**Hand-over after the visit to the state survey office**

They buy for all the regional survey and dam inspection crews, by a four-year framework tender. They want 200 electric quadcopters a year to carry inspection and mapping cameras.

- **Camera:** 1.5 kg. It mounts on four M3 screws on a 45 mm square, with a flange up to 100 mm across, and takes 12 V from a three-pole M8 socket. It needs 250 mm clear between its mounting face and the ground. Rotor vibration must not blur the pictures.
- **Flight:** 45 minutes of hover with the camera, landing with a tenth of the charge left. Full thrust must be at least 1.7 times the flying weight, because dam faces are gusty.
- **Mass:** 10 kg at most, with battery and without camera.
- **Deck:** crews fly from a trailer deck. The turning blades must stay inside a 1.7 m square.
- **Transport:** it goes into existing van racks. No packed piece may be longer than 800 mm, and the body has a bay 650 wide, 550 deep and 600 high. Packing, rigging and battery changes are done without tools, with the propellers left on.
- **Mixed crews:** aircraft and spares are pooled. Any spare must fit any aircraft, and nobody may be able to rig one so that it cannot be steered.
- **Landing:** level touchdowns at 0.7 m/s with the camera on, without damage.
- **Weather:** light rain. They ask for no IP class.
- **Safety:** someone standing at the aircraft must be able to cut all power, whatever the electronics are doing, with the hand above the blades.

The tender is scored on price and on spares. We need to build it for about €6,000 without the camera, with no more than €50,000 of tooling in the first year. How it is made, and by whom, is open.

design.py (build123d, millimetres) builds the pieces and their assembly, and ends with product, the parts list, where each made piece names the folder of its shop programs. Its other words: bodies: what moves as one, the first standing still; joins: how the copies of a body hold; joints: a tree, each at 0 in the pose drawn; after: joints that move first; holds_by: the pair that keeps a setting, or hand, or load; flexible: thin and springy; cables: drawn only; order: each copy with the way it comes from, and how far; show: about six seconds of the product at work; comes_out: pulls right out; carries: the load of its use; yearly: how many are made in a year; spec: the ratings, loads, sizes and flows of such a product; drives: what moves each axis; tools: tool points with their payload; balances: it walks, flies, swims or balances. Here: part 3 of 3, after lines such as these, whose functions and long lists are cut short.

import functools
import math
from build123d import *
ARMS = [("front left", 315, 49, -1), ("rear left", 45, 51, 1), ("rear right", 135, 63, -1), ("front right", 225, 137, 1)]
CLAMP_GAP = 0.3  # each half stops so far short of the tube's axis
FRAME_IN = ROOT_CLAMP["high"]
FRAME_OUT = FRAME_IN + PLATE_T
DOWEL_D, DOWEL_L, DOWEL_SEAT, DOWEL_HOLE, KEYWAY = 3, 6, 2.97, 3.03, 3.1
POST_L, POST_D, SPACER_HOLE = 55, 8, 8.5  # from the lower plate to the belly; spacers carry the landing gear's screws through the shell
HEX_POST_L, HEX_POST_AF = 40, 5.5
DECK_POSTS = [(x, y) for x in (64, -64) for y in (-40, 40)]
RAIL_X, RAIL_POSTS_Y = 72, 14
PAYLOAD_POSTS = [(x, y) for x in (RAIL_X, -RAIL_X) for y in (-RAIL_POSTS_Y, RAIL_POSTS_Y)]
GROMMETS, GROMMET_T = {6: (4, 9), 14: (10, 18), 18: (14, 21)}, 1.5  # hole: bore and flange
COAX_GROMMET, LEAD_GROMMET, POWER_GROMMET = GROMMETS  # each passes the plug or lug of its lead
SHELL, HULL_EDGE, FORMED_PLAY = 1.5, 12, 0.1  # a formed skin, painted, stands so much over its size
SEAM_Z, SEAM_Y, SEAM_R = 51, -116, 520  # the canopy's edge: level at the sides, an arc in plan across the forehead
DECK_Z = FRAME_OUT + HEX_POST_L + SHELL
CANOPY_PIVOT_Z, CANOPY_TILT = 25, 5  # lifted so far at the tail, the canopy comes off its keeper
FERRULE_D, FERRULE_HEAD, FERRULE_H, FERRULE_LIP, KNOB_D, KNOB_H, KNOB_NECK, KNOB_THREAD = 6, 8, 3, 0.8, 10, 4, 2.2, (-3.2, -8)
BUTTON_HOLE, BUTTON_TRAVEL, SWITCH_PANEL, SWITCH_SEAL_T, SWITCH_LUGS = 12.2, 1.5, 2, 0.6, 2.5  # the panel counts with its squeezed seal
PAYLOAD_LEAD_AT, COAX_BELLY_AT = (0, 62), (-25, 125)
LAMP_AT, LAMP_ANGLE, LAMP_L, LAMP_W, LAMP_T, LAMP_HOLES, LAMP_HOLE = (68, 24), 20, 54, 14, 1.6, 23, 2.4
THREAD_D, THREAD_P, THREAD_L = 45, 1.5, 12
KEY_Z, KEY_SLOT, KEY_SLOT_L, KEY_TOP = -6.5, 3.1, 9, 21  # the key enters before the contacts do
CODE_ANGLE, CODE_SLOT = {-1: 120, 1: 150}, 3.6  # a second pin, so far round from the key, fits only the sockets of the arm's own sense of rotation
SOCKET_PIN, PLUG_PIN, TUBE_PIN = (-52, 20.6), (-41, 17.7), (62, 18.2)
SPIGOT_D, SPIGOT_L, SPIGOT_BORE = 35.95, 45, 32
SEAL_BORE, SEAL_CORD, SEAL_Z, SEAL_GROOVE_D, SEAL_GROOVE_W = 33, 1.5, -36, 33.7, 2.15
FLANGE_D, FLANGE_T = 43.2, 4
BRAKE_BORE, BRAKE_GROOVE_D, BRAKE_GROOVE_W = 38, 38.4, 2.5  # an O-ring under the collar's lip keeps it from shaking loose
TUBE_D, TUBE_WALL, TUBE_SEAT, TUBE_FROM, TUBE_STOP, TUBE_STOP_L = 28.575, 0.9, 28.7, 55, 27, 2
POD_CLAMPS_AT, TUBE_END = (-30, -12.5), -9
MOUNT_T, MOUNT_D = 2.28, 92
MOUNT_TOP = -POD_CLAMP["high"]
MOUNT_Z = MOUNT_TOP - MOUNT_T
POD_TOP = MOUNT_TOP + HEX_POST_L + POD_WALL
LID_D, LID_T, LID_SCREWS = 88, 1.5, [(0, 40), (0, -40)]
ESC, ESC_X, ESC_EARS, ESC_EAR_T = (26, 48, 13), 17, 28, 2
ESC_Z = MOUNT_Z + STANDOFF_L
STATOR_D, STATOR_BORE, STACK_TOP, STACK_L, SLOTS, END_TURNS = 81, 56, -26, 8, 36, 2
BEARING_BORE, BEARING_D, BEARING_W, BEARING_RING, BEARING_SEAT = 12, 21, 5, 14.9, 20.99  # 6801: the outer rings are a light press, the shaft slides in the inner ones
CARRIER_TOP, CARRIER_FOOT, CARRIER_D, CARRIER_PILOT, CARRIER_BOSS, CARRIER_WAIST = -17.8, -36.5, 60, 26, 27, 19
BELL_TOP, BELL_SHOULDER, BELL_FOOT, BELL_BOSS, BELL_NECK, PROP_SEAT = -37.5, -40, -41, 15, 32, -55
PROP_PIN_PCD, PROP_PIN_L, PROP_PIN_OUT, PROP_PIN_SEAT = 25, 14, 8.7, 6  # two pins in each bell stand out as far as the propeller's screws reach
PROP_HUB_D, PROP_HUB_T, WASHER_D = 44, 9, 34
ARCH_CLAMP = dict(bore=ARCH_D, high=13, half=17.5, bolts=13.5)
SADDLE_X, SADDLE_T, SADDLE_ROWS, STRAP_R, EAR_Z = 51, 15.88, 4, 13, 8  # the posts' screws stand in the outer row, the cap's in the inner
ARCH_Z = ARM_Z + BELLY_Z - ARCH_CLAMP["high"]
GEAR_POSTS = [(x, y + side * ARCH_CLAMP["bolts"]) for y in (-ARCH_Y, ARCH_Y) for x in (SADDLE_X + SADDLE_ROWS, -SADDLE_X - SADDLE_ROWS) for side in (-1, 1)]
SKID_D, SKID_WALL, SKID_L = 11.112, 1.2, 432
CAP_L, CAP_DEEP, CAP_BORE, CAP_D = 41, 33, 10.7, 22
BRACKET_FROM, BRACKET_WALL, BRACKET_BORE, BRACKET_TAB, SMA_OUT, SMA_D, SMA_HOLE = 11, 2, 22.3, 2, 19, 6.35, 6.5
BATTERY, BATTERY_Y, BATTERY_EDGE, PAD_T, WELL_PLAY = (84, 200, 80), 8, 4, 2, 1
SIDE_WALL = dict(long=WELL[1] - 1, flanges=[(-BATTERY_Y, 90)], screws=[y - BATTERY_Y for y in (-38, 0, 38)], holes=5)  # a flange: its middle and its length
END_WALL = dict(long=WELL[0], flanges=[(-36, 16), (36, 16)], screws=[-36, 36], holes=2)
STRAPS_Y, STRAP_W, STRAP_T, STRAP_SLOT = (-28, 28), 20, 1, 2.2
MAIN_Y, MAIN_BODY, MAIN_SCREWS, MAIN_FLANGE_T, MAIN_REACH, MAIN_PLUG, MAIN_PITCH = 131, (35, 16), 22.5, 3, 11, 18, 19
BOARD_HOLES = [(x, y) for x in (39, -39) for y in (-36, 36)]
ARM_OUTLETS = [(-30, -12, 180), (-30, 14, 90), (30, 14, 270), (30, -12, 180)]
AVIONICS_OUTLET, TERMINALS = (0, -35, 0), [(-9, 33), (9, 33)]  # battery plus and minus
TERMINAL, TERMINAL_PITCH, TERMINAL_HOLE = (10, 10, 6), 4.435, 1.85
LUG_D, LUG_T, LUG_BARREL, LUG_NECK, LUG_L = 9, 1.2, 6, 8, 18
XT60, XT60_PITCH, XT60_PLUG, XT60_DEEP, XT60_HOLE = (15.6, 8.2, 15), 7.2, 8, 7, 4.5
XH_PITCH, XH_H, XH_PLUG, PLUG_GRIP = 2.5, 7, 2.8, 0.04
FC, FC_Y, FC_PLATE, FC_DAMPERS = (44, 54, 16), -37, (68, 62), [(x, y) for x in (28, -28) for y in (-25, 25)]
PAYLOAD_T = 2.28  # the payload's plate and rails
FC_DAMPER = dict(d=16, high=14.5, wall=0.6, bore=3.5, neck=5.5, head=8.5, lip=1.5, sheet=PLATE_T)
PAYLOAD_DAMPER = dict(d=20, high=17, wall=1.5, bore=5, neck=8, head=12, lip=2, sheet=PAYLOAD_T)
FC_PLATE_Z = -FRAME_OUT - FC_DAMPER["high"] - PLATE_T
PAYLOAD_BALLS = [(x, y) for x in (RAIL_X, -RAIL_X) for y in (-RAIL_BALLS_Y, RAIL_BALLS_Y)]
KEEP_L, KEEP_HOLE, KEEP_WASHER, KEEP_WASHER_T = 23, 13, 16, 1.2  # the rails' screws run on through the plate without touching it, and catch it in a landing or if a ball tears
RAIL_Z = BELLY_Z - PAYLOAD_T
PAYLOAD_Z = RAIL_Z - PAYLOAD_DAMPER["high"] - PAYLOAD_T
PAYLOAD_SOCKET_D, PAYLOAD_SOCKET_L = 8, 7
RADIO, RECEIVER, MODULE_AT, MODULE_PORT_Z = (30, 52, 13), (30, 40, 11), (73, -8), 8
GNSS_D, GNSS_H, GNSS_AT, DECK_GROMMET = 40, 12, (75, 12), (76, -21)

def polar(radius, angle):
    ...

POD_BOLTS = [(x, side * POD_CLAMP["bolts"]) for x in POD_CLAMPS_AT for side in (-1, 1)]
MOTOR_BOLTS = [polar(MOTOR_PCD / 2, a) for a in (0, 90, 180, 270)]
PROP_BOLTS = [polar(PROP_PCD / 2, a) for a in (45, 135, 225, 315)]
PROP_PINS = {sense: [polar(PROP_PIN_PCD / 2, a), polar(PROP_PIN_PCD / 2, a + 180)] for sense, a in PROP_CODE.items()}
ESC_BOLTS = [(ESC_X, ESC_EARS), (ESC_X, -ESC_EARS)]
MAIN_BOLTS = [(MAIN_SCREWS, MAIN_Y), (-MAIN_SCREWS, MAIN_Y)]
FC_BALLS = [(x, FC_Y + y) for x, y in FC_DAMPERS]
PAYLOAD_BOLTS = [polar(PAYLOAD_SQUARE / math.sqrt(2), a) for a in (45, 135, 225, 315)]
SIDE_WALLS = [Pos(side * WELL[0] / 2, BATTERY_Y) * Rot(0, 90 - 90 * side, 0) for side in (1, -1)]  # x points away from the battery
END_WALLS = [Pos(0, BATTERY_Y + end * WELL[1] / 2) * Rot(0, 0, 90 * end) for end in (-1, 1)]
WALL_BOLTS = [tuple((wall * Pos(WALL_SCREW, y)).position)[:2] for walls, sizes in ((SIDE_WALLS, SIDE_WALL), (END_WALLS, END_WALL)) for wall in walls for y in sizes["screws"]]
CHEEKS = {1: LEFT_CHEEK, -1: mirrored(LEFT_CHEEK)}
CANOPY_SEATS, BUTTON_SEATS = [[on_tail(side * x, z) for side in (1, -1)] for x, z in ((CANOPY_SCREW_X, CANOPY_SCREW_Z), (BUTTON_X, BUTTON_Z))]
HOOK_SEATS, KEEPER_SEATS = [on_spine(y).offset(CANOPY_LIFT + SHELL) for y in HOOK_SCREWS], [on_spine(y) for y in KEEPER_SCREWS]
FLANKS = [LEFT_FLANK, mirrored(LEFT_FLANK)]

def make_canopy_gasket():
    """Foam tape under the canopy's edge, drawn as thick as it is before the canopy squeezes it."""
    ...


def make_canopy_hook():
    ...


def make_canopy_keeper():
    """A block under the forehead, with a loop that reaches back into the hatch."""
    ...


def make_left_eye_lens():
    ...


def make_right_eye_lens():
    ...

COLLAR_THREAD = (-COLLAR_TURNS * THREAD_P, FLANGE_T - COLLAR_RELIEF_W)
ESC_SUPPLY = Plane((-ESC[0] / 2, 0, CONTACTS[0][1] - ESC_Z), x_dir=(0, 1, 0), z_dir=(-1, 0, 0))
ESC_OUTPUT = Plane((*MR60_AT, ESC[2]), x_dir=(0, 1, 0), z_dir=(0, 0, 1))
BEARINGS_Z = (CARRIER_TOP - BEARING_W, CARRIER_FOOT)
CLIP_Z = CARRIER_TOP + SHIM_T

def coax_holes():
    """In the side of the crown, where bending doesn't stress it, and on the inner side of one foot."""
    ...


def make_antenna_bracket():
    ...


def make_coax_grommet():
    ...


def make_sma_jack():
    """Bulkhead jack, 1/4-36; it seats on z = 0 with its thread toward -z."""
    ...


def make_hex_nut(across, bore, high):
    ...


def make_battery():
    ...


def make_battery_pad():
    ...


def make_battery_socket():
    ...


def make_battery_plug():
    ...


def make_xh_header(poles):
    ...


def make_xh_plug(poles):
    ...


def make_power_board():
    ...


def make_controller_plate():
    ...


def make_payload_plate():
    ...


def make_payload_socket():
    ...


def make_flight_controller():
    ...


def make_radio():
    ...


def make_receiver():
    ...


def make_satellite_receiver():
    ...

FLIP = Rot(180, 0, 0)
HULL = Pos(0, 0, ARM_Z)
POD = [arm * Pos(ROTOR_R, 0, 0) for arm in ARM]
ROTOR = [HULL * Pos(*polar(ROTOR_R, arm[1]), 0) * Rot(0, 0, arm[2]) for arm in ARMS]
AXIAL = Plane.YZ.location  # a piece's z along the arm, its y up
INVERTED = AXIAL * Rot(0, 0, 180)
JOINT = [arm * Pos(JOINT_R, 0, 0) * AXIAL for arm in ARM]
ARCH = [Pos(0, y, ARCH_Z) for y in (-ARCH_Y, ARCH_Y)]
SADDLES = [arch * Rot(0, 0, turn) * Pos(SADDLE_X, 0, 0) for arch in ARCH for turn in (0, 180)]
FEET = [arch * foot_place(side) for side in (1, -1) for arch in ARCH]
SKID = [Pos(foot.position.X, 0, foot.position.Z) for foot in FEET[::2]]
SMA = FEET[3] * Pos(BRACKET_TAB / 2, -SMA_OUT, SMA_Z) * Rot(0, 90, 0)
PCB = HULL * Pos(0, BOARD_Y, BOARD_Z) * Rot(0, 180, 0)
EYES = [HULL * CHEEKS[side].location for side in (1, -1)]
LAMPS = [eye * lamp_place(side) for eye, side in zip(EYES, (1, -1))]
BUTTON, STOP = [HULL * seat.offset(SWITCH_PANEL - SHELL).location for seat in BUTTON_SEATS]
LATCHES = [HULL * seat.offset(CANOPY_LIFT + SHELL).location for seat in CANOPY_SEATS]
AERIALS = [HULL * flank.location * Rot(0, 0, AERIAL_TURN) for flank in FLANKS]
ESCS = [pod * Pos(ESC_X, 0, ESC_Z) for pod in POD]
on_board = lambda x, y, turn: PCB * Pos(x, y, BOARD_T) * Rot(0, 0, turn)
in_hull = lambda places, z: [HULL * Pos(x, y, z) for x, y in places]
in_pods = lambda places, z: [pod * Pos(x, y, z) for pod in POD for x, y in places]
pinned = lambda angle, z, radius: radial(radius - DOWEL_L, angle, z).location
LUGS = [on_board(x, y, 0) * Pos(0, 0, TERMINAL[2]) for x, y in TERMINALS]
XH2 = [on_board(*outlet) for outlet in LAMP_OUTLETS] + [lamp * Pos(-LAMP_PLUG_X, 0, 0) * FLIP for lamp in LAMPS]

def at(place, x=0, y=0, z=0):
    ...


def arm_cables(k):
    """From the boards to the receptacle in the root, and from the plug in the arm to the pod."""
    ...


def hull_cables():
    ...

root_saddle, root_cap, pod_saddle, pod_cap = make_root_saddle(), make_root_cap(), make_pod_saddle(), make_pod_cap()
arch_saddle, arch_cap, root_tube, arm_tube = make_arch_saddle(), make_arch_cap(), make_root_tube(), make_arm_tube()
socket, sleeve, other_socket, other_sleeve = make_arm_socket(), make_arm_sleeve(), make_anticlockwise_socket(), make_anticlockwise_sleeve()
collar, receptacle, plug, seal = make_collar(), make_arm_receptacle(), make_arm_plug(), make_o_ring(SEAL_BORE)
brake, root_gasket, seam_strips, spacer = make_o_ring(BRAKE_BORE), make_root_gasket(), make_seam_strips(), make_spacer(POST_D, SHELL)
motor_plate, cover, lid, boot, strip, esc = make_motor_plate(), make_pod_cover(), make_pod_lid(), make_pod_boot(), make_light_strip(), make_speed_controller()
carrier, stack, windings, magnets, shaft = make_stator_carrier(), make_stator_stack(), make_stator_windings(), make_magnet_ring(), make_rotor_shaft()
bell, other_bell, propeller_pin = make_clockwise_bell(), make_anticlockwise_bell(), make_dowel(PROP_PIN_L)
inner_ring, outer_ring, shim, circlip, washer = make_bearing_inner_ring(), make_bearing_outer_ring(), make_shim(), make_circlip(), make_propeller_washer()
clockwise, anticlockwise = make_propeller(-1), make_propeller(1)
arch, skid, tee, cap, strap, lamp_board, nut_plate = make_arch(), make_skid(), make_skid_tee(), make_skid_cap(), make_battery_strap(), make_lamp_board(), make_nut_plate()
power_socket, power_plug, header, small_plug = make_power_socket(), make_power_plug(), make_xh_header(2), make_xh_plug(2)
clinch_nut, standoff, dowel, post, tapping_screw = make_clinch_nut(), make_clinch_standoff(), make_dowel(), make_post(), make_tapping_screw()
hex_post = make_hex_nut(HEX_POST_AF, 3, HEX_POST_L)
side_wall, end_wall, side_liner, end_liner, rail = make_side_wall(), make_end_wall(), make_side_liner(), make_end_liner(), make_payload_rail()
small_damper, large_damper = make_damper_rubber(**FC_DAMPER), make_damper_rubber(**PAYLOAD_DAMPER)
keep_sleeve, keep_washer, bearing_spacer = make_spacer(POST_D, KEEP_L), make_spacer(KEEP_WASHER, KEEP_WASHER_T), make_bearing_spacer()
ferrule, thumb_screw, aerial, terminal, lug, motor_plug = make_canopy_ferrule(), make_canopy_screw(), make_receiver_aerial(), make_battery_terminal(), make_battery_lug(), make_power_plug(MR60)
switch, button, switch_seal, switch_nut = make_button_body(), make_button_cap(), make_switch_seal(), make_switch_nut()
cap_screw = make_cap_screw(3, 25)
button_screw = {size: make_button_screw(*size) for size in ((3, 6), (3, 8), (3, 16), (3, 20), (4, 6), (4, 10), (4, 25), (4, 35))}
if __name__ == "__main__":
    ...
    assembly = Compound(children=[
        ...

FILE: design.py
        HULL * make_canopy_gasket(),  # Canopy gasket-1
        *[place * button_screw[3, 8] for place in in_hull(DECK_POSTS, DECK_Z)],  # Deck screw
        *[HULL * seat.offset(-SHELL).location * nut_plate for seat in CANOPY_SEATS],  # Nut plate
        HULL * make_canopy_hook(),  # Canopy hook-1
        HULL * make_canopy_keeper(),  # Canopy keeper-1
        *[HULL * seat.offset(FORMED_PLAY).location * tapping_screw for seat in HOOK_SEATS + KEEPER_SEATS],  # Catch screw
        *[place * ferrule for place in LATCHES],  # Canopy ferrule
        *[place * thumb_screw for place in LATCHES],  # Canopy screw
        EYES[0] * make_left_eye_lens(),  # Left eye lens-1
        EYES[1] * make_right_eye_lens(),  # Right eye lens-1
        *[lamp * lamp_board for lamp in LAMPS],  # Lamp board
        *[lamp * Pos(x, 0, 0) * FLIP * tapping_screw for lamp in LAMPS for x in (LAMP_HOLES, -LAMP_HOLES)],  # Lamp screw
        BUTTON * switch,  # Arming switch-1
        BUTTON * button,  # Arming button-1
        STOP * switch,  # Stop switch-1
        STOP * button,  # Stop button-1
        *[place * switch_seal for place in (BUTTON, STOP)],  # Switch seal
        *[place * switch_nut for place in (BUTTON, STOP)],  # Switch nut
        HULL * Pos(0, BATTERY_Y, -FRAME_IN) * make_battery_pad(),  # Battery pad-1
        HULL * Pos(0, BATTERY_Y, PAD_T - FRAME_IN) * make_battery(),  # Battery-1
        *[HULL * Pos(0, y, -FRAME_OUT) * strap for y in STRAPS_Y],  # Battery strap
        HULL * Pos(0, MAIN_Y, FRAME_OUT) * make_battery_socket(),  # Battery socket-1
        HULL * Pos(0, MAIN_Y, FRAME_OUT + MAIN_REACH) * make_battery_plug(),  # Battery plug-1
        *[place * button_screw[3, 8] for place in in_hull(MAIN_BOLTS, FRAME_OUT + MAIN_FLANGE_T)],  # Socket screw
        PCB * make_power_board(),  # Power board-1
        *[on_board(x, y, 0) * button_screw[3, 6] for x, y in BOARD_HOLES],  # Board screw
        *[on_board(x, y, 0) * terminal for x, y in TERMINALS],  # Battery terminal
        *[place * lug for place in LUGS],  # Battery lug
        *[place * Pos(0, 0, LUG_T) * button_screw[4, 6] for place in LUGS],  # Terminal screw
        *[on_board(*outlet) * power_socket for outlet in ARM_OUTLETS],  # Power socket
        *[on_board(*outlet) * Pos(0, 0, XT60[2]) * power_plug for outlet in ARM_OUTLETS],  # Power plug
        *[place * header for place in XH2],  # Lamp header
        *[place * Pos(0, 0, XH_H) * small_plug for place in XH2],  # Lamp plug
        on_board(*AVIONICS_OUTLET) * make_xh_header(4),  # Avionics header-1
        on_board(*AVIONICS_OUTLET) * Pos(0, 0, XH_H) * make_xh_plug(4),  # Avionics plug-1
        *[place * small_damper for place in in_hull(FC_BALLS, -FRAME_OUT - FC_DAMPER["high"] / 2)],  # Controller damper rubber
        HULL * Pos(0, FC_Y, FC_PLATE_Z) * make_controller_plate(),  # Controller plate-1
        HULL * Pos(0, FC_Y, FC_PLATE_Z) * Rot(0, 180, 0) * make_flight_controller(),  # Flight controller-1
        HULL * Pos(-MODULE_AT[0], MODULE_AT[1], FRAME_OUT) * make_radio(),  # Telemetry radio-1
        HULL * Pos(*MODULE_AT, FRAME_OUT) * make_receiver(),  # Control receiver-1
        *[place * aerial for place in AERIALS],  # Receiver aerial
        HULL * Pos(*GNSS_AT, DECK_Z) * make_satellite_receiver(),  # Satellite receiver-1
        *[HULL * Pos(x, 0, RAIL_Z) * rail for x in (RAIL_X, -RAIL_X)],  # Payload rail
        *[place * large_damper for place in in_hull(PAYLOAD_BALLS, RAIL_Z - PAYLOAD_DAMPER["high"] / 2)],  # Payload damper rubber
        HULL * Pos(0, 0, PAYLOAD_Z) * make_payload_plate(),  # Payload plate-1
        *[place * clinch_nut for place in in_hull(PAYLOAD_BOLTS, PAYLOAD_Z + PAYLOAD_T)],  # Payload nut
        *[place * FLIP * keep_sleeve for place in in_hull(PAYLOAD_POSTS, RAIL_Z)],  # Payload sleeve
        *[place * FLIP * keep_washer for place in in_hull(PAYLOAD_POSTS, RAIL_Z - KEEP_L)],  # Payload washer
        *[place * FLIP * button_screw[4, 35] for place in in_hull(PAYLOAD_POSTS, RAIL_Z - KEEP_L - KEEP_WASHER_T)],  # Payload screw
        HULL * Pos(*PAYLOAD_LEAD_AT, PAYLOAD_Z) * make_payload_socket(),  # Payload socket-1
        HULL * Pos(*PAYLOAD_LEAD_AT, PAYLOAD_Z + PAYLOAD_T) * make_hex_nut(10, PAYLOAD_SOCKET_D, 2.5),  # Payload socket nut-1
        *[place * arch for place in ARCH],  # Arch
        *[place * AXIAL * arch_saddle for place in SADDLES],  # Arch saddle
        *[Pos(x, y, ARCH_Z + CLAMP_GAP) * FLIP * button_screw[4, 25] for x, y in GEAR_POSTS],  # Arch saddle screw
        *[place * Pos(-SADDLE_ROWS, 0, 0) * INVERTED * arch_cap for place in SADDLES],  # Arch cap
        *[place * Pos(-SADDLE_ROWS, side * ARCH_CLAMP["bolts"], -EAR_Z) * FLIP * button_screw[3, 16] for place in SADDLES for side in (1, -1)],  # Arch cap screw
        *[foot * tee for foot in FEET],  # Skid tee
        *[place * Pos(0, SKID_L / 2, 0) * Rot(90, 0, 0) * skid for place in SKID],  # Skid
        *[place * Pos(0, end * (SKID_L / 2 - CAP_DEEP), 0) * Rot(-90 * end, 0, 0) * cap for place in SKID for end in (-1, 1)],  # Skid cap
        *[ARCH[1] * place * make_coax_grommet() for place in coax_holes()],  # Coax grommet
        FEET[3] * make_antenna_bracket(),  # Antenna bracket-1
        SMA * make_sma_jack(),  # Antenna jack-1
        SMA * Pos(0, 0, -BRACKET_TAB - 2) * make_hex_nut(8, SMA_D, 2),  # Antenna nut-1
        *[place * socket for place in JOINT[0::2]],  # Arm socket
        *[place * other_socket for place in JOINT[1::2]],  # Anticlockwise socket
        *[place * pinned(180, *SOCKET_PIN) * dowel for place in JOINT],  # Socket dowel
        *[place * receptacle for place in JOINT],  # Arm receptacle
        *[place * sleeve for place in JOINT[0::2]],  # Arm sleeve
        *[place * other_sleeve for place in JOINT[1::2]],  # Anticlockwise sleeve
        *[place * pinned(180, *pin) * dowel for place in JOINT for pin in (PLUG_PIN, TUBE_PIN)],  # Sleeve dowel
        *[place * plug for place in JOINT],  # Arm plug
        *[place * Pos(0, 0, SEAL_Z) * seal for place in JOINT],  # Arm seal
        *[place * Pos(0, 0, FLANGE_T + BRAKE_GROOVE_W / 2) * brake for place in JOINT],  # Collar ring
        *[place * pinned(angle, KEY_Z, KEY_TOP) * dowel for place, arm in zip(JOINT, ARMS) for angle in (0, CODE_ANGLE[arm[3]])],  # Key pin
        *[place * collar for place in JOINT],  # Collar
        *[place * Pos(0, 0, TUBE_FROM) * arm_tube for place in JOINT],  # Arm tube
        *[pod * Pos(x, 0, 0) * INVERTED * pod_saddle for pod in POD for x in POD_CLAMPS_AT],  # Pod saddle
        *[pod * Pos(x, 0, 0) * AXIAL * pod_cap for pod in POD for x in POD_CLAMPS_AT],  # Pod cap
        *[pod * Pos(POD_CLAMPS_AT[0], 0, -MOUNT_TOP - DOWEL_L) * dowel for pod in POD],  # Pod dowel
        *[place * cap_screw for place in in_pods(POD_BOLTS, -MOUNT_TOP)],  # Pod bolt
        *[pod * Pos(0, 0, MOUNT_Z) * motor_plate for pod in POD],  # Motor plate
        *[place * FLIP * button_screw[3, 8] for place in in_pods(POD_BOLTS, MOUNT_Z)],  # Pod saddle screw
        *[place * standoff for place in in_pods(ESC_BOLTS, MOUNT_Z)],  # Pod standoff
        *[place * esc for place in ESCS],  # Speed controller
        *[place * ESC_SUPPLY.location * power_plug for place in ESCS],  # Pod plug
        *[place * ESC_OUTPUT.location * motor_plug for place in ESCS],  # Motor plug
        *[place * button_screw[3, 6] for place in in_pods(ESC_BOLTS, ESC_Z + ESC_EAR_T)],  # Speed controller screw
        *[place * hex_post for place in in_pods(LID_SCREWS, MOUNT_TOP)],  # Lid post
        *[place * FLIP * button_screw[3, 8] for place in in_pods(LID_SCREWS, MOUNT_Z)],  # Lid post screw
        *[pod * cover for pod in POD],  # Pod cover
        *[pod * Pos(0, 0, POD_TOP) * lid for pod in POD],  # Pod lid
        *[place * button_screw[3, 8] for place in in_pods(LID_SCREWS, POD_TOP + LID_T)],  # Lid screw
        *[pod * boot for pod in POD],  # Pod boot
        *[pod * strip for pod in (POD[0], POD[3])],  # Light strip
        *[pod * carrier for pod in POD],  # Stator carrier
        *[place * button_screw[4, 10] for place in in_pods(MOTOR_BOLTS, MOUNT_TOP)],  # Motor screw
        *[pod * stack for pod in POD],  # Stator stack
        *[pod * windings for pod in POD],  # Stator windings
        *[pod * Pos(0, 0, z) * outer_ring for pod in POD for z in BEARINGS_Z],  # Bearing outer ring
        *[place * Pos(0, 0, z) * inner_ring for place in ROTOR for z in BEARINGS_Z],  # Bearing inner ring
        *[place * Pos(0, 0, CARRIER_FOOT + BEARING_W) * bearing_spacer for place in ROTOR],  # Bearing spacer
        *[place * shaft for place in ROTOR],  # Rotor shaft
        *[place * Pos(0, 0, CARRIER_TOP) * shim for place in ROTOR],  # Shim
        *[place * Pos(0, 0, CLIP_Z) * circlip for place in ROTOR],  # Circlip
        *[place * bell for place in ROTOR[0::2]],  # Clockwise bell
        *[place * other_bell for place in ROTOR[1::2]],  # Anticlockwise bell
        *[place * Pos(x, y, PROP_SEAT - PROP_PIN_OUT) * propeller_pin for place, arm in zip(ROTOR, ARMS) for x, y in PROP_PINS[arm[3]]],  # Propeller pin
        *[place * magnets for place in ROTOR],  # Magnet ring
        *[place * Pos(0, 0, PROP_SEAT - PROP_HUB_T / 2) * clockwise for place in ROTOR[0::2]],  # Clockwise propeller
        *[place * Pos(0, 0, PROP_SEAT - PROP_HUB_T / 2) * anticlockwise for place in ROTOR[1::2]],  # Anticlockwise propeller
        *[place * Pos(0, 0, PROP_SEAT - PROP_HUB_T - MOUNT_T) * washer for place in ROTOR],  # Propeller washer
        *[place * Pos(x, y, PROP_SEAT - PROP_HUB_T - MOUNT_T) * FLIP * button_screw[3, 20] for place in ROTOR for x, y in PROP_BOLTS],  # Propeller screw
    ])


# ======== The product

def copies(name, first, last=None):
    return [f"{name}-{n}" for n in range(first, (last or first) + 1)]


def of_arm(k, name, each=1):
    return copies(name, k * each + 1, (k + 1) * each)


def made(name, material, finish, **more):
    return {name: {"folder": name.lower().replace(" ", "_"), "material": material, "finish": finish, **more}}


def bought(name, what, material, finish, grams, **more):
    return {name: {"bought": what, "material": material, "finish": finish, "grams": grams, **more}}


def standard(name, what, finish="blackened steel"):
    return {name: {"bought": what, "finish": finish}}


def thread(male, d, pitch, z0, z1, places=((0, 0),)):
    return [{"male": male, "d": d, "pitch": pitch, "from": [x, y, z0], "to": [x, y, z1]} for x, y in places]


def put(names, way=None, travel=30, **more):
    return {"put": names, **({"from": [round(v, 4) for v in way], "travel": travel} if way else {}), **more}


def group(name, steps, way, travel):
    return [{"group": name, "steps": steps}, put([f"@{name}"], way, travel)]


def pairs(first, second, how):
    return [[a, b, how] for a, b in zip(first, second if len(second) > 1 else second * len(first))]


ABOVE, BELOW = Vector(0, 0, 1), Vector(0, 0, -1)
OUTWARD = [Vector(polar(1, arm[1])) for arm in ARMS]
ARM_OUT = SPIGOT_L + 9
COLLAR_OFF = 360 * ARM_OUT / THREAD_P  # five turns free the collar; the rest of its way it only slides, and it leaves with the arm
SEAM_STRIPS = [f"{side} seam strip" for side in ("Front", "Left", "Tail", "Right")]
STRIPS = {0: ["Light strip-1"], 3: ["Light strip-2"]}
ALU, GLOSS, ANODISED = "aluminium 6061-T6", "#0e0e10 paint", "black anodised"
MOTOR = "frameless brushless outrunner set 8108, 36N42P, 150 KV, 24 V, 600 W"
SWITCH = "panel push button 12 mm, momentary, flush, 2 A, with plug-on socket"
STOP_SWITCH = "panel push button 12 mm, latching, opens when pushed in, red, 2 A, with plug-on socket"
PANEL_SCREW = "captive panel screw M3, knurled knob, with bond-in ferrule"
SOCKET_THREAD = thread(True, THREAD_D, THREAD_P, 0, -THREAD_L)
PATCH = " with nylon locking patch"
HANDED = {"propeller": ("Clockwise", "Anticlockwise"), "bell": ("Clockwise", "Anticlockwise"), "socket": ("Arm", "Anticlockwise"), "sleeve": ("Arm", "Anticlockwise")}
SMA_JACK, PAYLOAD_SOCKET = "SMA bulkhead jack for RG178, with nut", "M8 panel socket, 3 poles, 60 V 4 A, with nut"

def handed(k, kind):
    return [f"{HANDED[kind][ARMS[k][3] > 0]} {kind}-{k // 2 + 1}"]


def arm_body(k):
    counts = {"Arm plug": 1, "Arm seal": 1, "Collar ring": 1, "Key pin": 2, "Sleeve dowel": 2, "Arm tube": 1, "Pod saddle": 2, "Pod cap": 2, "Pod dowel": 1, "Pod bolt": 4, "Motor plate": 1, "Pod saddle screw": 4,
              "Pod standoff": 2, "Speed controller": 1, "Speed controller screw": 2, "Lid post": 2, "Lid post screw": 2, "Pod cover": 1, "Pod lid": 1, "Lid screw": 2,
              "Pod plug": 1, "Motor plug": 1, "Pod boot": 1, "Stator carrier": 1, "Motor screw": 4, "Stator stack": 1, "Stator windings": 1, "Bearing outer ring": 2}
    return handed(k, "sleeve") + [c for name, each in counts.items() for c in of_arm(k, name, each)] + STRIPS.get(k, [])


def rotor_body(k):
    counts = {"Propeller pin": 2, "Bearing inner ring": 2, "Bearing spacer": 1, "Rotor shaft": 1, "Shim": 1, "Circlip": 1, "Magnet ring": 1, "Propeller washer": 1, "Propeller screw": 4}
    return handed(k, "bell") + [c for name, each in counts.items() for c in of_arm(k, name, each)] + handed(k, "propeller")


def arm_joins(k):
    own, socket, sleeve = functools.partial(of_arm, k), handed(k, "socket"), handed(k, "sleeve")
    rows = [(own("Root saddle", 2) + own("Root cap", 2), own("Root tube"), "clamp"), (own("Root dowel"), own("Root saddle", 2)[1:], "press"),
            (socket + own("Root gasket"), own("Root tube"), "glue"), (own("Arm receptacle"), socket, "glue"), (own("Socket dowel"), socket, "press"),
            (own("Arm plug") + own("Arm tube"), sleeve, "glue"), (own("Key pin", 2) + own("Sleeve dowel", 2), sleeve, "press"),
            (own("Pod saddle", 2) + own("Pod cap", 2), own("Arm tube"), "clamp"), (own("Pod dowel"), own("Pod cap", 2)[:1], "press"),
            (own("Pod standoff", 2), own("Motor plate"), "press"), (own("Pod boot") + STRIPS.get(k, []), own("Pod cover"), "glue"),
            (own("Pod plug") + own("Motor plug"), own("Speed controller"), "press"),
            (own("Stator stack"), own("Stator carrier"), "glue"), (own("Bearing outer ring", 2), own("Stator carrier"), "press"),
            (handed(k, "bell"), own("Rotor shaft"), "press"), (own("Propeller pin", 2), handed(k, "bell"), "press"), (own("Magnet ring"), handed(k, "bell"), "glue")]
    return [join for row in rows for join in pairs(*row)]


def arm_order(k):
    own, name, out = functools.partial(of_arm, k), ARMS[k][0], OUTWARD[k]
    bearings, (key, code) = list(zip(own("Bearing outer ring", 2), own("Bearing inner ring", 2))), own("Key pin", 2)
    rotor = [put(handed(k, "bell")), put(own("Propeller pin", 2), BELOW, 20), put(own("Rotor shaft"), BELOW, 45), put(own("Magnet ring"), ABOVE, 25)]
    motor = [put(own("Stator carrier")), put(list(bearings[1]), BELOW, 10), put(own("Bearing spacer"), ABOVE, 20), put(list(bearings[0]), ABOVE, 10),
             put(own("Stator stack") + own("Stator windings"), BELOW, 20), *group(f"{name} bell", rotor, BELOW, 30), put(own("Shim"), ABOVE, 10), put(own("Circlip"), ABOVE, 10)]
    spar = [put(handed(k, "sleeve")), put([key], ABOVE, 10), put([code], Plane(JOINT[k] * pinned(CODE_ANGLE[ARMS[k][3]], KEY_Z, KEY_TOP)).z_dir, 10),
            put(own("Arm seal"), -out, 15), put(own("Arm plug"), -out, 15), put(own("Arm tube"), out, 40), put(own("Sleeve dowel", 2), BELOW, 10),
            put(own("Collar ring"), out, 280), put(own("Collar"), out, 300), put(own("Pod boot"), out, 55)]
    # The arm's leads reach up through the pod's opening, and are plugged into the speed controller before it is lowered
    controller = [put(own("Speed controller")), put(own("Pod plug"), -out, 10)]
    return [put(own("Motor plate")), put(own("Pod standoff", 2), BELOW, 12), put(own("Lid post", 2) + own("Pod saddle", 2), ABOVE, 10),
            put(own("Lid post screw", 2) + own("Pod saddle screw", 4), BELOW, 12), put(own("Pod cover"), ABOVE, 55), *group(f"{name} spar", spar, -out, 50),
            put(own("Pod cap", 2), ABOVE, 30), put(own("Pod dowel"), ABOVE, 15), put(own("Pod bolt", 4), ABOVE, 50),
            *group(f"{name} motor", motor, BELOW, 20), put(own("Motor screw", 4), ABOVE, 55),
            *group(f"{name} speed controller", controller, ABOVE, 40), put(own("Speed controller screw", 2), ABOVE, 40), put(own("Motor plug"), ABOVE, 35),
            put(own("Pod lid"), ABOVE, 10), put(own("Lid screw", 2), ABOVE, 12), *([put(STRIPS[k], out, 50)] if k in STRIPS else [])]


def eye_order(n, lens):
    inward = -CHEEKS[1 if n == 1 else -1].z_dir
    board = [put(copies("Lamp board", n)), put(copies("Lamp header", 5 + n), inward, 10)]
    eye = [put([lens]), *group(f"lamp {n}", board, inward, 15), put(copies("Lamp screw", 2 * n - 1, 2 * n), inward, 12), put(copies("Lamp plug", 5 + n), inward, 10)]
    return group(f"eye {n}", eye, inward, 10)


def wall_nuts():
    """Each wall with the nuts of its lower and of its upper flanges."""
    walls = [name for kind, sizes in (("Side wall", SIDE_WALL), ("End wall", END_WALL)) for name in copies(kind, 1, 2) for _ in sizes["screws"]]
    return {wall: [[f"Wall nut-{first + n}" for n, name in enumerate(walls) if name == wall] for first in (1, 1 + len(walls))] for wall in walls}


def switch_order(n, name):
    outward = BUTTON_SEATS[n - 1].z_dir
    return [put(copies("Switch seal", n), outward, 5), put([f"{name} switch-1", f"{name} button-1"], outward, 30), put(copies("Switch nut", n), -outward, 25)]


def product_order():
    roots = [group(f"{ARMS[k][0]} root", [put(handed(k, "socket")), put(of_arm(k, "Arm receptacle"), OUTWARD[k], 65), put(of_arm(k, "Root tube"), -OUTWARD[k], 60),
                                          put(of_arm(k, "Socket dowel"), BELOW, 10), put(of_arm(k, "Root gasket"), in_place="wound")], ABOVE, 30) for k in range(4)]
    walls = [group(wall.lower(), [put([wall]), put(lower, ABOVE, 10), put(upper, BELOW, 10)], ABOVE, 10) for wall, (lower, upper) in wall_nuts().items()]
    liners = [put([name], -Plane(place).x_dir, 10) for name, place in zip(copies("Side liner", 1, 2) + copies("End liner", 1, 2), SIDE_WALLS + END_WALLS)]
    bolts = len(WALL_BOLTS)
    deck = [put(["Upper plate-1"]), put(copies("Socket nut", 1, 2), BELOW, 10), put(copies("Deck post", 1, 4), ABOVE, 10), put(copies("Deck post screw", 1, 4), BELOW, 12),
            put(copies("Side grommet", 3, 4), ABOVE, 10), put(["Battery socket-1"], ABOVE, 20), put(copies("Socket screw", 1, 2), ABOVE, 15),
            put(["Telemetry radio-1", "Control receiver-1"], ABOVE, 40)]
    board = [put(["Power board-1"]), put(copies("Power socket", 1, 4) + copies("Lamp header", 1, 5) + ["Avionics header-1"] + copies("Battery terminal", 1, 2), BELOW, 10)]
    controller = [put(["Controller plate-1"]), put(["Flight controller-1"], BELOW, 10)]
    belly = [put(["Lower shell-1"]), put(["Shell grommet-1"], BELOW, 10), put(copies("Belly nut plate", 1, 4), ABOVE, 10),
             *[put([f"{name}-1"], -Vector(polar(1, 90 * n - 90)), 8) for n, name in enumerate(SEAM_STRIPS)],
             *[put(copies("Receiver aerial", n), -flank.z_dir, 10) for n, flank in enumerate(FLANKS, 1)]]
    payload = [put(["Payload plate-1"]), put(copies("Payload nut", 1, 4), ABOVE, 10), put(["Payload socket-1"], BELOW, 12), put(["Payload socket nut-1"], ABOVE, 10),
               put(copies("Payload damper rubber", 1, 4), ABOVE, 10), put(copies("Payload rail", 1, 2), ABOVE, 10)]
    canopy = [put(["Canopy-1"]), put(["Canopy hook-1"], BELOW, 20), *[put(copies("Catch screw", n), seat.z_dir, 10) for n, seat in enumerate(HOOK_SEATS, 1)]]
    antenna = [put(["Antenna bracket-1"]), put(["Antenna jack-1"], Plane(SMA).z_dir, 15), put(["Antenna nut-1"], -Plane(SMA).z_dir, 15)]
    legs = [put(copies("Arch", 1, 2)), *[put(copies("Coax grommet", n + 1), Plane(place).z_dir, 5) for n, place in enumerate(coax_holes())]]
    for n, first in ((1, 1), (2, 3)):
        skid = [put(copies("Skid", n)), put(copies("Skid tee", first), (0, -1, 0), 130), put(copies("Skid tee", first + 1), (0, 1, 0), 130),
                put(copies("Skid cap", first), (0, -1, 0), 40), put(copies("Skid cap", first + 1), (0, 1, 0), 40)]
        if n == 2:
            skid += group("antenna", antenna, Plane(FEET[3]).z_dir, 15)
        legs += group(f"skid {n}", skid, -Plane(FEET[first]).z_dir, 25)
    top = [put(["Upper shell-1"]), *[put(copies("Nut plate", n + 1), -seat.z_dir, 10) for n, seat in enumerate(CANOPY_SEATS)],
           put(["Canopy keeper-1"], BELOW, 20), *[put(copies("Catch screw", n), seat.z_dir, 10) for n, seat in enumerate(KEEPER_SEATS, 3)], *switch_order(1, "Arming"), *switch_order(2, "Stop"),
           *eye_order(1, "Left eye lens-1"), *eye_order(2, "Right eye lens-1"), put(["Canopy gasket-1"], ABOVE, 40), put(["Lead grommet-2", "Satellite receiver-1"], ABOVE, 30)]
    return [
        put(["Lower plate-1"]), put(copies("Board standoff", 1, 4), ABOVE, 12), put(copies("Root saddle", 1, 8), ABOVE, 10), put(copies("Root saddle screw", 1, 16), BELOW, 12),
        *[step for wall in walls for step in wall], put(copies("Wall screw", 1, bolts), BELOW, 12), put(copies("Controller damper rubber", 1, 4), BELOW, 10),
        put(copies("Belly post", 1, 12), BELOW, 10), put(copies("Post screw", 1, 12), ABOVE, 15),
        put(copies("Arm grommet", 1, 4) + copies("Side grommet", 1, 2) + ["Battery grommet-1"], ABOVE, 10), put(["Battery pad-1"], ABOVE, 10),
        put(copies("Root dowel", 1, 4), ABOVE, 30), *[step for root in roots for step in root],
        put(copies("Root cap", 1, 8), ABOVE, 30), put(copies("Root cap screw", 1, 16), ABOVE, 35), *group("deck", deck, ABOVE, 25), put(copies("Upper plate screw", 1, 16), ABOVE, 15),
        put(copies("Wall screw", bolts + 1, 2 * bolts), ABOVE, 15), *liners,
        *group("power board", board, BELOW, 55), put(copies("Board screw", 1, 4), BELOW, 55),
        put(copies("Power plug", 1, 4) + copies("Lamp plug", 1, 5) + ["Avionics plug-1"] + copies("Battery lug", 1, 2), BELOW, 50), put(copies("Terminal screw", 1, 2), BELOW, 50),
        *group("controller", controller, BELOW, 45), *group("belly", belly, BELOW, 95),
        put(copies("Gear spacer", 1, 8), BELOW, 10), put(copies("Arch saddle", 1, 4), BELOW, 20), put(copies("Arch saddle screw", 1, 8), BELOW, 30),
        *group("landing gear", legs, BELOW, 30), put(copies("Arch cap", 1, 4), BELOW, 20), put(copies("Arch cap screw", 1, 8), BELOW, 20),
        *group("top", top, ABOVE, 70), put(copies("Deck screw", 1, 4), ABOVE, 30),
        # The belly stays open until the leads of the shells and the landing gear are plugged in
        *group("belly cover", [put(["Belly cover-1"]), put(["Lead grommet-1"], BELOW, 10)], BELOW, 20), put(copies("Belly cover screw", 1, 4), BELOW, 12),
        *group("payload face", payload, BELOW, 15), *[put(copies(f"Payload {name}", 1, 4), BELOW, 40) for name in ("sleeve", "washer", "screw")],
        *[step for k in range(4) for step in group(f"{ARMS[k][0]} arm", arm_order(k), OUTWARD[k], 60)],
        # The straps are threaded through the lower plate before the boards go on, and only closed here
        put(["Battery-1"], ABOVE, 110), put(copies("Battery strap", 1, 2), in_place="threaded"), put(["Battery plug-1"], ABOVE, 60),
        {"group": "canopy", "steps": canopy}, put(["@canopy"], ABOVE, 60, turn={"at": at(HULL, 0, SEAM_Y, CANOPY_PIVOT_Z), "axis": [1, 0, 0], "angle": CANOPY_TILT}),
        # The ferrules are bonded in where the canopy sits; from then on they and their screws stay with it
        *[put(copies("Canopy ferrule", n) + copies("Canopy screw", n), seat.z_dir, 15) for n, seat in enumerate(CANOPY_SEATS, 1)],
        put([c for k in range(4) for c in handed(k, "propeller")], BELOW, 15), put(copies("Propeller washer", 1, 4), BELOW, 10), put(copies("Propeller screw", 1, 16), BELOW, 20),
    ]


def spin(*turns):
    return {f"{arm[0]} rotor": arm[3] * 360 * n for arm, n in zip(ARMS, turns)}


product = {
    "name": "X quadcopter UAV, 1100 mm",
    "yearly": 200,
    "pieces": (
        made("Canopy", "ABS", GLOSS) | made("Upper shell", "ABS", GLOSS) | made("Lower shell", "ABS", GLOSS) | made("Belly cover", "ABS", GLOSS)
        | made("Left eye lens", "PETG", "white plastic") | made("Right eye lens", "PETG", "white plastic")
        | made("Lamp board", "FR4", "white") | made("Power board", "FR4", "green")
        | made("Lower plate", ALU, ANODISED) | made("Upper plate", ALU, ANODISED) | made("Controller plate", ALU, ANODISED) | made("Payload plate", ALU, ANODISED)
        | made("Root saddle", ALU, "plain aluminium") | made("Pod saddle", ALU, "plain aluminium") | made("Arch saddle", ALU, ANODISED)
        | made("Root cap", ALU, "plain aluminium") | made("Pod cap", ALU, "plain aluminium") | made("Arch cap", ALU, ANODISED)
        | made("Root tube", ALU, GLOSS) | made("Arm tube", ALU, GLOSS) | made("Arm sleeve", ALU, GLOSS) | made("Anticlockwise sleeve", ALU, GLOSS)
        | made("Arm socket", ALU, ANODISED, threads=SOCKET_THREAD) | made("Anticlockwise socket", ALU, ANODISED, threads=SOCKET_THREAD)
        | made("Side wall", "aluminium 5052-H32", "plain aluminium") | made("End wall", "aluminium 5052-H32", "plain aluminium") | made("Payload rail", ALU, ANODISED)
        | made("Side liner", "foam", "dark grey foam") | made("End liner", "foam", "dark grey foam")
        | made("Canopy hook", "PA12", "black plastic") | made("Canopy keeper", "PA12", "black plastic") | made("Bearing spacer", ALU, "plain aluminium")
        | made("Collar", ALU, "#2c2d30 anodised", threads=thread(False, THREAD_D, THREAD_P, *COLLAR_THREAD))
        | made("Pod cover", "aluminium 5052-H32", GLOSS) | made("Pod lid", "ABS", GLOSS) | made("Pod boot", "rubber EPDM", "#0e0e10 rubber")
        | made("Motor plate", ALU, "plain aluminium") | made("Stator carrier", ALU, "plain aluminium") | made("Clockwise bell", ALU, ANODISED) | made("Anticlockwise bell", ALU, ANODISED)
        | made("Rotor shaft", "stainless steel 303", "stainless steel") | made("Propeller washer", ALU, ANODISED)
        | made("Arch", ALU, GLOSS) | made("Skid", ALU, GLOSS) | made("Skid tee", ALU, GLOSS) | made("Skid cap", "rubber EPDM", "#2a2a2a rubber")
        | made("Antenna bracket", "PA12", "black plastic") | made("Battery pad", "foam", "dark grey foam")
        | bought("Clockwise propeller", "carbon propeller 28 x 9.2, clockwise, hub drilled for the two pins of its hand", "carbon-epoxy", GLOSS, 95)
        | bought("Anticlockwise propeller", "carbon propeller 28 x 9.2, anticlockwise, hub drilled for the two pins of its hand", "carbon-epoxy", GLOSS, 95)
        | standard("Propeller pin", "ISO2338 3x14", "stainless steel")
        | bought("Stator stack", MOTOR, "laminated silicon steel", "steel", 75) | bought("Stator windings", MOTOR, "copper, varnished", "copper", 52)
        | bought("Magnet ring", MOTOR, "steel ring with neodymium magnets", "black paint", 62)
        | standard("Bearing inner ring", "BEARING 6801", "steel") | standard("Bearing outer ring", "BEARING 6801", "steel")
        | bought("Shim", "shim ring 12 x 15 x 0.5, steel", "steel strip, cold rolled", "steel", 0.25)
        | bought("Circlip", "flat snap ring for a shaft, SW 12 x 1, groove 11.4 x 1.1", "spring steel", "blackened spring steel", 0.4, flexible=True)
        | bought("Speed controller", "sensorless brushless speed controller 60 A, 26 V, with telemetry, XT60 and MR60 sockets", "aluminium case, potted", "#28457a anodised", 38)
        | bought("Light strip", "LED strip 12 V 1.5 W, white, sealed, self-adhesive, 10 x 150", "silicone", "white plastic", 3, flexible=True)
        | bought("Arm plug", "keyed connector insert, male, 2 x 40 A and 6 signal contacts", "PA6, gilt brass", "black plastic", 11)
        | bought("Arm receptacle", "keyed connector insert, female, 2 x 40 A and 6 signal contacts, all floating", "PA6, gilt brass", "black plastic", 11)
        | standard("Arm seal", "ORING 33x1.5", "black rubber") | standard("Collar ring", "ORING 38x1.5", "black rubber")
        | bought("Battery", "semi-solid lithium pack 6S, 22.2 V, 30 Ah, 5 C, with carrying handle, 150 A fuse, thermistor, and protection board with 150 A output switch and remote on/off loop",
                 "pouch cells in a thin case", "#2f5fa8 plastic", 2550)
        | bought("Battery strap", "hook-and-loop strap 20 x 400", "fabric", "#b02820 fabric", 6, flexible=True)
        | bought("Battery socket", "AS150U panel connector, 70 A, 140 A peak, with signal pins", "PA6, gilt brass", "black plastic", 17)
        | bought("Battery plug", "AS150U anti-spark plug, 70 A, 140 A peak, with signal pins", "PA6, gilt brass", "black plastic", 16)
        | bought("Power socket", "XT60 board connector, upright, 60 A", "PA6, gilt brass", "yellow plastic", 3.5)
        | bought("Power plug", "XT60 plug, 60 A", "PA6, gilt brass", "yellow plastic", 3.5) | bought("Pod plug", "XT60 plug, 60 A", "PA6, gilt brass", "yellow plastic", 3.5)
        | bought("Motor plug", "MR60 plug, 3 poles, 60 A", "PA6, gilt brass", "yellow plastic", 5)
        | bought("Battery terminal", "screw terminal block for boards, M4, 10 x 10, nine solder pins, 85 A", "tinned brass", "tin", 4.5, threads=thread(False, 4, 0.7, 0, TERMINAL[2]))
        | bought("Battery lug", "tubular cable lug 6 mm2, M4", "copper, tinned", "tin", 2.5)
        | bought("Lamp header", "JST XH header, 2 poles, 3 A", "PA6, tinned brass", "white plastic", 0.3)
        | bought("Lamp plug", "JST XH plug, 2 poles, 3 A", "PA6, tinned brass", "white plastic", 0.2)
        | bought("Avionics header", "JST XH header, 4 poles, 3 A", "PA6, tinned brass", "white plastic", 0.5)
        | bought("Avionics plug", "JST XH plug, 4 poles, 3 A", "PA6, tinned brass", "white plastic", 0.4)
        | bought("Flight controller", "flight controller 5 V 2.5 W, with gyros, accelerometers and barometer", "aluminium case", "#d86a1e anodised", 55)
        | bought("Telemetry radio", "telemetry radio modem 900 MHz, 5 V 2 W, MMCX socket", "aluminium case", "grey anodised", 28)
        | bought("Control receiver", "control receiver 2.4 GHz, 5 V 0.5 W, two aerial sockets", "ABS case", "dark grey plastic", 12)
        | bought("Receiver aerial", "self-adhesive dipole aerial 2.4 GHz, 45 x 7, with coaxial lead and U.FL plug", "FR4", "black plastic", 0.6)
        | bought("Satellite receiver", "GNSS receiver with compass and patch aerial, 5 V 0.5 W", "ABS case", "light grey plastic", 32)
        | bought("Arming switch", SWITCH, "stainless steel 304", "stainless steel", 5, threads=thread(True, 12, 0.75, 0, -12))
        | bought("Arming button", SWITCH, "stainless steel 304", "stainless steel", 0.8)
        | bought("Stop switch", STOP_SWITCH, "stainless steel 304", "stainless steel", 5, threads=thread(True, 12, 0.75, 0, -12))
        | bought("Stop button", STOP_SWITCH, "aluminium", "#c0281e anodised", 0.5)
        | bought("Switch seal", "flat sealing washer 12 x 14 x 0.6, EPDM", "rubber EPDM", "black rubber", 0.03)
        | bought("Switch nut", "panel nut M12 x 0.75, 14 across flats", "nickel brass", "nickel", 1.1, threads=thread(False, 12, 0.75, -SWITCH_PANEL, -SWITCH_PANEL - 3))
        | bought("Antenna jack", SMA_JACK, "brass", "gold", 3, threads=thread(True, SMA_D, 0.706, 0, -11))
        | bought("Antenna nut", SMA_JACK, "brass", "gold", 0.4, threads=thread(False, SMA_D, 0.706, 0, 2))
        | bought("Payload socket", PAYLOAD_SOCKET, "nickel brass", "nickel", 4, threads=thread(True, PAYLOAD_SOCKET_D, 0.5, 0, PAYLOAD_SOCKET_L))
        | bought("Payload socket nut", PAYLOAD_SOCKET, "nickel brass", "nickel", 0.8, threads=thread(False, PAYLOAD_SOCKET_D, 0.5, 0, 2.5))
        | bought("Controller damper rubber", "hollow damping ball 16 mm, silicone 30 Shore A, 0.26 N/mm, for 1.5 mm plates", "silicone", "#3f7fd0 rubber", 0.7, flexible=True)
        | bought("Payload damper rubber", "hollow damping ball 20 mm, silicone 50 Shore A, 2.8 N/mm, for 2.3 mm plates", "silicone", "black rubber", 2.2, flexible=True)
        | bought("Payload sleeve", "aluminium spacer 4.3 x 8 x 23", "aluminium", "plain aluminium", 2.2)
        | bought("Payload washer", "large or penny washer M4, 16 x 1.2, zinc steel", "mild steel", "zinc steel", 1.76)
        | bought("Coax grommet", "push-in rubber bush for a 4 mm hole, bore 2, slit", "rubber", "black rubber", 0.06)
        | bought("Canopy gasket", "self-adhesive soft EPDM foam tape 2 mm, 5 wide", "foam", "dark grey foam", 1.5, flexible=True)
        | bought("Canopy screw", PANEL_SCREW, "stainless steel 304", "blackened stainless steel", 2.6, threads=thread(True, 3, 0.5, *KNOB_THREAD))
        | bought("Canopy ferrule", PANEL_SCREW, "aluminium", ANODISED, 0.5)
        | bought("Root gasket", "self-adhesive EPDM foam tape 1 mm, 5 wide", "foam", "dark grey foam", 0.1, flexible=True)
        | {name: {"bought": "self-adhesive EPDM strip 1 x 11, cut to length", "material": "rubber EPDM", "finish": "black rubber", "grams": grams} for name, grams in zip(SEAM_STRIPS, (3, 2, 2.7, 2))}
        | {name: {"bought": f"adhesive-bonded nut plate M3, {kind}", "material": "stainless steel 304", "finish": "stainless steel", "grams": 1, "threads": thread(False, 3, 0.5, 0, -4)}
           for name, kind in (("Nut plate", "free-running"), ("Belly nut plate", "self-locking"))}
        | bought("Gear spacer", "aluminium spacer 4.3 x 8 x 1.5", "aluminium", "plain aluminium", 0.15)
        | bought("Belly post", "aluminium round spacer M4 x 55, threaded, outside 8", "aluminium", "plain aluminium", 5.9, threads=thread(False, 4, 0.7, 0, POST_L))
        | bought("Deck post", "aluminium hexagon standoff M3 x 40, female-female", "aluminium", "plain aluminium", 2.2, threads=thread(False, 3, 0.5, 0, HEX_POST_L))
        | bought("Lid post", "aluminium hexagon standoff M3 x 40, female-female", "aluminium", "plain aluminium", 2.2, threads=thread(False, 3, 0.5, 0, HEX_POST_L))
        | {name: {"bought": f"rubber grommet for a {hole} mm hole, {hole} x {GROMMETS[hole][0]}, 1.5 mm panel", "material": "rubber", "finish": "black rubber", "grams": grams, "flexible": True}
           for name, hole, grams in (("Shell grommet", COAX_GROMMET, 0.23), ("Side grommet", LEAD_GROMMET, 0.78), ("Lead grommet", LEAD_GROMMET, 0.78),
                                     ("Arm grommet", POWER_GROMMET, 0.85), ("Battery grommet", POWER_GROMMET, 0.85))}
        | {name: {"bought": what, "finish": "zinc steel"} for what, names in (
            ("CLINCH M3", ("Socket nut", "Wall nut", "Payload nut")), ("STANDOFF M3x8", ("Board standoff", "Pod standoff")), ("TAPPING 2.2x6.5", ("Lamp screw", "Catch screw"))) for name in names}
        | {name: {"bought": "ISO2338 3x6", "finish": "stainless steel"} for name in ("Root dowel", "Pod dowel", "Socket dowel", "Sleeve dowel", "Key pin")}
        | {name: {"bought": what + PATCH, "finish": "stainless steel"} for what, names in (
            ("ISO4762 M3x25", ("Root cap screw", "Pod bolt")), ("ISO7380 M3x6", ("Board screw", "Speed controller screw", "Wall screw")), ("ISO7380 M3x20", ("Propeller screw",)),
            ("ISO7380 M3x8", ("Deck post screw", "Deck screw", "Socket screw", "Lid post screw", "Lid screw", "Root saddle screw", "Pod saddle screw", "Upper plate screw")),
            ("ISO7380 M4x6", ("Terminal screw",)), ("ISO7380 M4x10", ("Post screw", "Motor screw")), ("ISO7380 M4x35", ("Payload screw",))) for name in names}
        | {name: {"bought": what, "finish": "blackened stainless steel"} for name, what in (
            ("Belly cover screw", "ISO7380 M3x8"), ("Arch cap screw", "ISO7380 M3x16" + PATCH), ("Arch saddle screw", "ISO7380 M4x25" + PATCH))}
    ),
    "bodies": {"frame": ["Lower plate-1"], "arming button": ["Arming button-1"], "stop button": ["Stop button-1"],
               **{f"{arm[0]} arm": arm_body(k) for k, arm in enumerate(ARMS)},
               **{f"{arm[0]} collar": of_arm(k, "Collar") for k, arm in enumerate(ARMS)},
               **{f"{arm[0]} rotor": rotor_body(k) for k, arm in enumerate(ARMS)}},
    "joins": [
        # The caps' screws are drawn to 0.5 N m on root and arm tubes, and to 0.25 on the arches; whatever bears on ABS, to 0.15
        *[join for k in range(4) for join in arm_joins(k)],
        # Standoffs and nuts clinch themselves into the plates, here and in the pods
        *pairs(copies("Board standoff", 1, 4), ["Lower plate-1"], "press"), *pairs(copies("Socket nut", 1, 2), ["Upper plate-1"], "press"),
        *[[nut, wall, "press"] for wall, (lower, upper) in wall_nuts().items() for nut in lower + upper], *pairs(copies("Payload nut", 1, 4), ["Payload plate-1"], "press"),
        *pairs(copies("Side liner", 1, 2) + copies("End liner", 1, 2), copies("Side wall", 1, 2) + copies("End wall", 1, 2), "glue"), *pairs(copies("Canopy ferrule", 1, 2), ["Canopy-1"], "glue"),
        *pairs(["Left eye lens-1", "Right eye lens-1", "Canopy gasket-1"] + copies("Nut plate", 1, len(CANOPY_SEATS)), ["Upper shell-1"], "glue"),
        *pairs([f"{name}-1" for name in SEAM_STRIPS] + copies("Belly nut plate", 1, 4) + copies("Receiver aerial", 1, 2), ["Lower shell-1"], "glue"), ["Battery pad-1", "Lower plate-1", "glue"],
        # The modules stick on mounting tape, and peel off to be changed
        *pairs(["Telemetry radio-1", "Control receiver-1"], ["Upper plate-1"], "glue"), ["Satellite receiver-1", "Upper shell-1", "glue"], ["Flight controller-1", "Controller plate-1", "glue"],
        *pairs(copies("Battery strap", 1, 2), ["Battery-1"], "tie"),  # closed by hook and loop
        *pairs(copies("Power socket", 1, 4) + copies("Lamp header", 1, 5) + ["Avionics header-1"] + copies("Battery terminal", 1, 2), ["Power board-1"], "solder"),
        *pairs(copies("Lamp header", 6, 7), copies("Lamp board", 1, 2), "solder"),
        # Plugs, here and in the pods, hold by their sprung contacts and ramps, and pull out by hand
        *pairs(copies("Power plug", 1, 4) + copies("Lamp plug", 1, 7) + ["Avionics plug-1", "Battery plug-1"],
               copies("Power socket", 1, 4) + copies("Lamp header", 1, 7) + ["Avionics header-1", "Battery socket-1"], "press"),
        *pairs(copies("Arch saddle", 1, 4) + copies("Arch cap", 1, 4), ["Arch-1", "Arch-1", "Arch-2", "Arch-2"] * 2, "clamp"),
        *pairs(copies("Skid tee", 1, 4), copies("Arch", 1, 2) * 2, "glue"), *pairs(copies("Skid tee", 1, 4), ["Skid-1", "Skid-1", "Skid-2", "Skid-2"], "glue"),
        *pairs(copies("Skid cap", 1, 4), ["Skid-1", "Skid-1", "Skid-2", "Skid-2"], "press"),
        ["Antenna bracket-1", "Skid tee-4", "glue"], *pairs(copies("Coax grommet", 1, 2), ["Arch-2"], "press"),
    ],
    "joints": [
        *[{"name": f"{arm[0]} arm", "type": "slide", "on": "frame", "moves": f"{arm[0]} arm", "at": at(JOINT[k]), "axis": OUTWARD[k], "range": [0, ARM_OUT],
           "comes_out": True, "after": {f"{arm[0]} collar": COLLAR_OFF}} for k, arm in enumerate(ARMS)],
        *[{"name": f"{arm[0]} collar", "type": "screw", "on": "frame", "moves": f"{arm[0]} collar", "at": at(JOINT[k]), "axis": OUTWARD[k], "pitch": THREAD_P,
           "range": [0, COLLAR_OFF], "comes_out": True, "holds_by": of_arm(k, "Collar ring") + of_arm(k, "Collar")} for k, arm in enumerate(ARMS)],
        *[{"name": f"{arm[0]} rotor", "type": "hinge", "on": f"{arm[0]} arm", "moves": f"{arm[0]} rotor", "at": at(ROTOR[k], z=STACK_TOP), "axis": ABOVE} for k, arm in enumerate(ARMS)],
        *[{"name": name, "type": "slide", "on": "frame", "moves": name, "at": at(place), "axis": -Plane(place).z_dir, "range": [0, BUTTON_TRAVEL]}
          for name, place in (("arming button", BUTTON), ("stop button", STOP))],
    ],
    # Direct drive at 150 rpm a volt: 0.064 N m an ampere, so 16 A give 1 N m and 24 A give 1.5; 2,800 rpm under load
    "drives": [{"joint": f"{arm[0]} rotor", "by": of_arm(k, "Stator stack") + of_arm(k, "Magnet ring"), "rated": 1, "peak": 1.5, "speed": 2800 * 6, "brake": False} for k, arm in enumerate(ARMS)],
    "tools": [{"on": "Payload plate-1", "at": at(HULL, z=PAYLOAD_Z), "payload_kg": 1.5}],
    "balances": True,
    # Rails. 22.2 V (25.2 full) from the fused battery, by 10 AWG leads, the AS150U plug and two lugs, to the power board: 36 A in hover with payload, 100 A at full thrust.
    #   5 V 2 A from the board's first converter: flight controller, and through it the radios and the satellite receiver.
    #   12 V 2.5 A from its second converter: both eyes, both light strips and the payload socket.
    # Each motor: three 16 AWG phase leads from the 60 A speed controller in its pod. That takes 25 A at most by two 14 AWG wires from an XT60 with a 40 A
    #   fuse of its own on the power board, through the arm's connector, and its command by a three-core lead from the flight controller. No brake, no encoder: it runs on back-EMF.
    # Inputs of the flight controller: satellite receiver with compass, control receiver (two aerials), telemetry radio (coax to the jack on the leg), arming button, and
    #   the voltages of pack and lamps from the power board; the speed controllers report their currents. The button only enables: the transmitter starts the motors.
    # Stop: the red switch lies in the pack's on/off loop, by two signal pins of the AS150U. Pushed in, it latches, and the pack's own output switch takes every
    #   rail away, whatever the flight controller does; it stays in while the canopy is open. In flight the kill channel ends all four commands.
    # Each lead is made up on the bench. The coax is drawn in from the foot, MMCX plug first, and its slit bushes go in last.
    # The lamp strips' leads have two cores and the signal leads three, each drawn as one cable; wire ends are soldered inside plugs and units
    "cables": [*hull_cables(), *[lead for k in range(4) for lead in arm_cables(k)]],
    "order": product_order(),
    "show": [{"move": {"arming button": BUTTON_TRAVEL}, "seconds": 0.3}, {"move": {"arming button": 0}, "light": True, "seconds": 0.3},
             {"move": spin(1, 1, 1, 1), "seconds": 1.2, "steady": True}, {"move": spin(4, 4, 4, 4), "seconds": 1.6, "steady": True},
             {"move": spin(7, 6, 7, 6), "seconds": 1.3, "steady": True}, {"move": spin(9, 9, 10, 8), "seconds": 1.3, "steady": True},
             {"move": {"stop button": BUTTON_TRAVEL}, "light": False, "seconds": 0.3}],
    "carries": [{"on": ["Payload plate-1"], "newtons": 15}],
    # The hull sheds rain and is open below for cooling; it has no IP rating
    "spec": {"grams": 7500, "volts": 22.2, "watts": 800, "run_hours": 0.75,
             "loads": [{"on": f"Motor plate-{k + 1}", "newtons": 48, "way": [0, 0, 1], "at": at(POD[k], z=MOUNT_Z)} for k in range(2)]},  # the right side mirrors the left
}
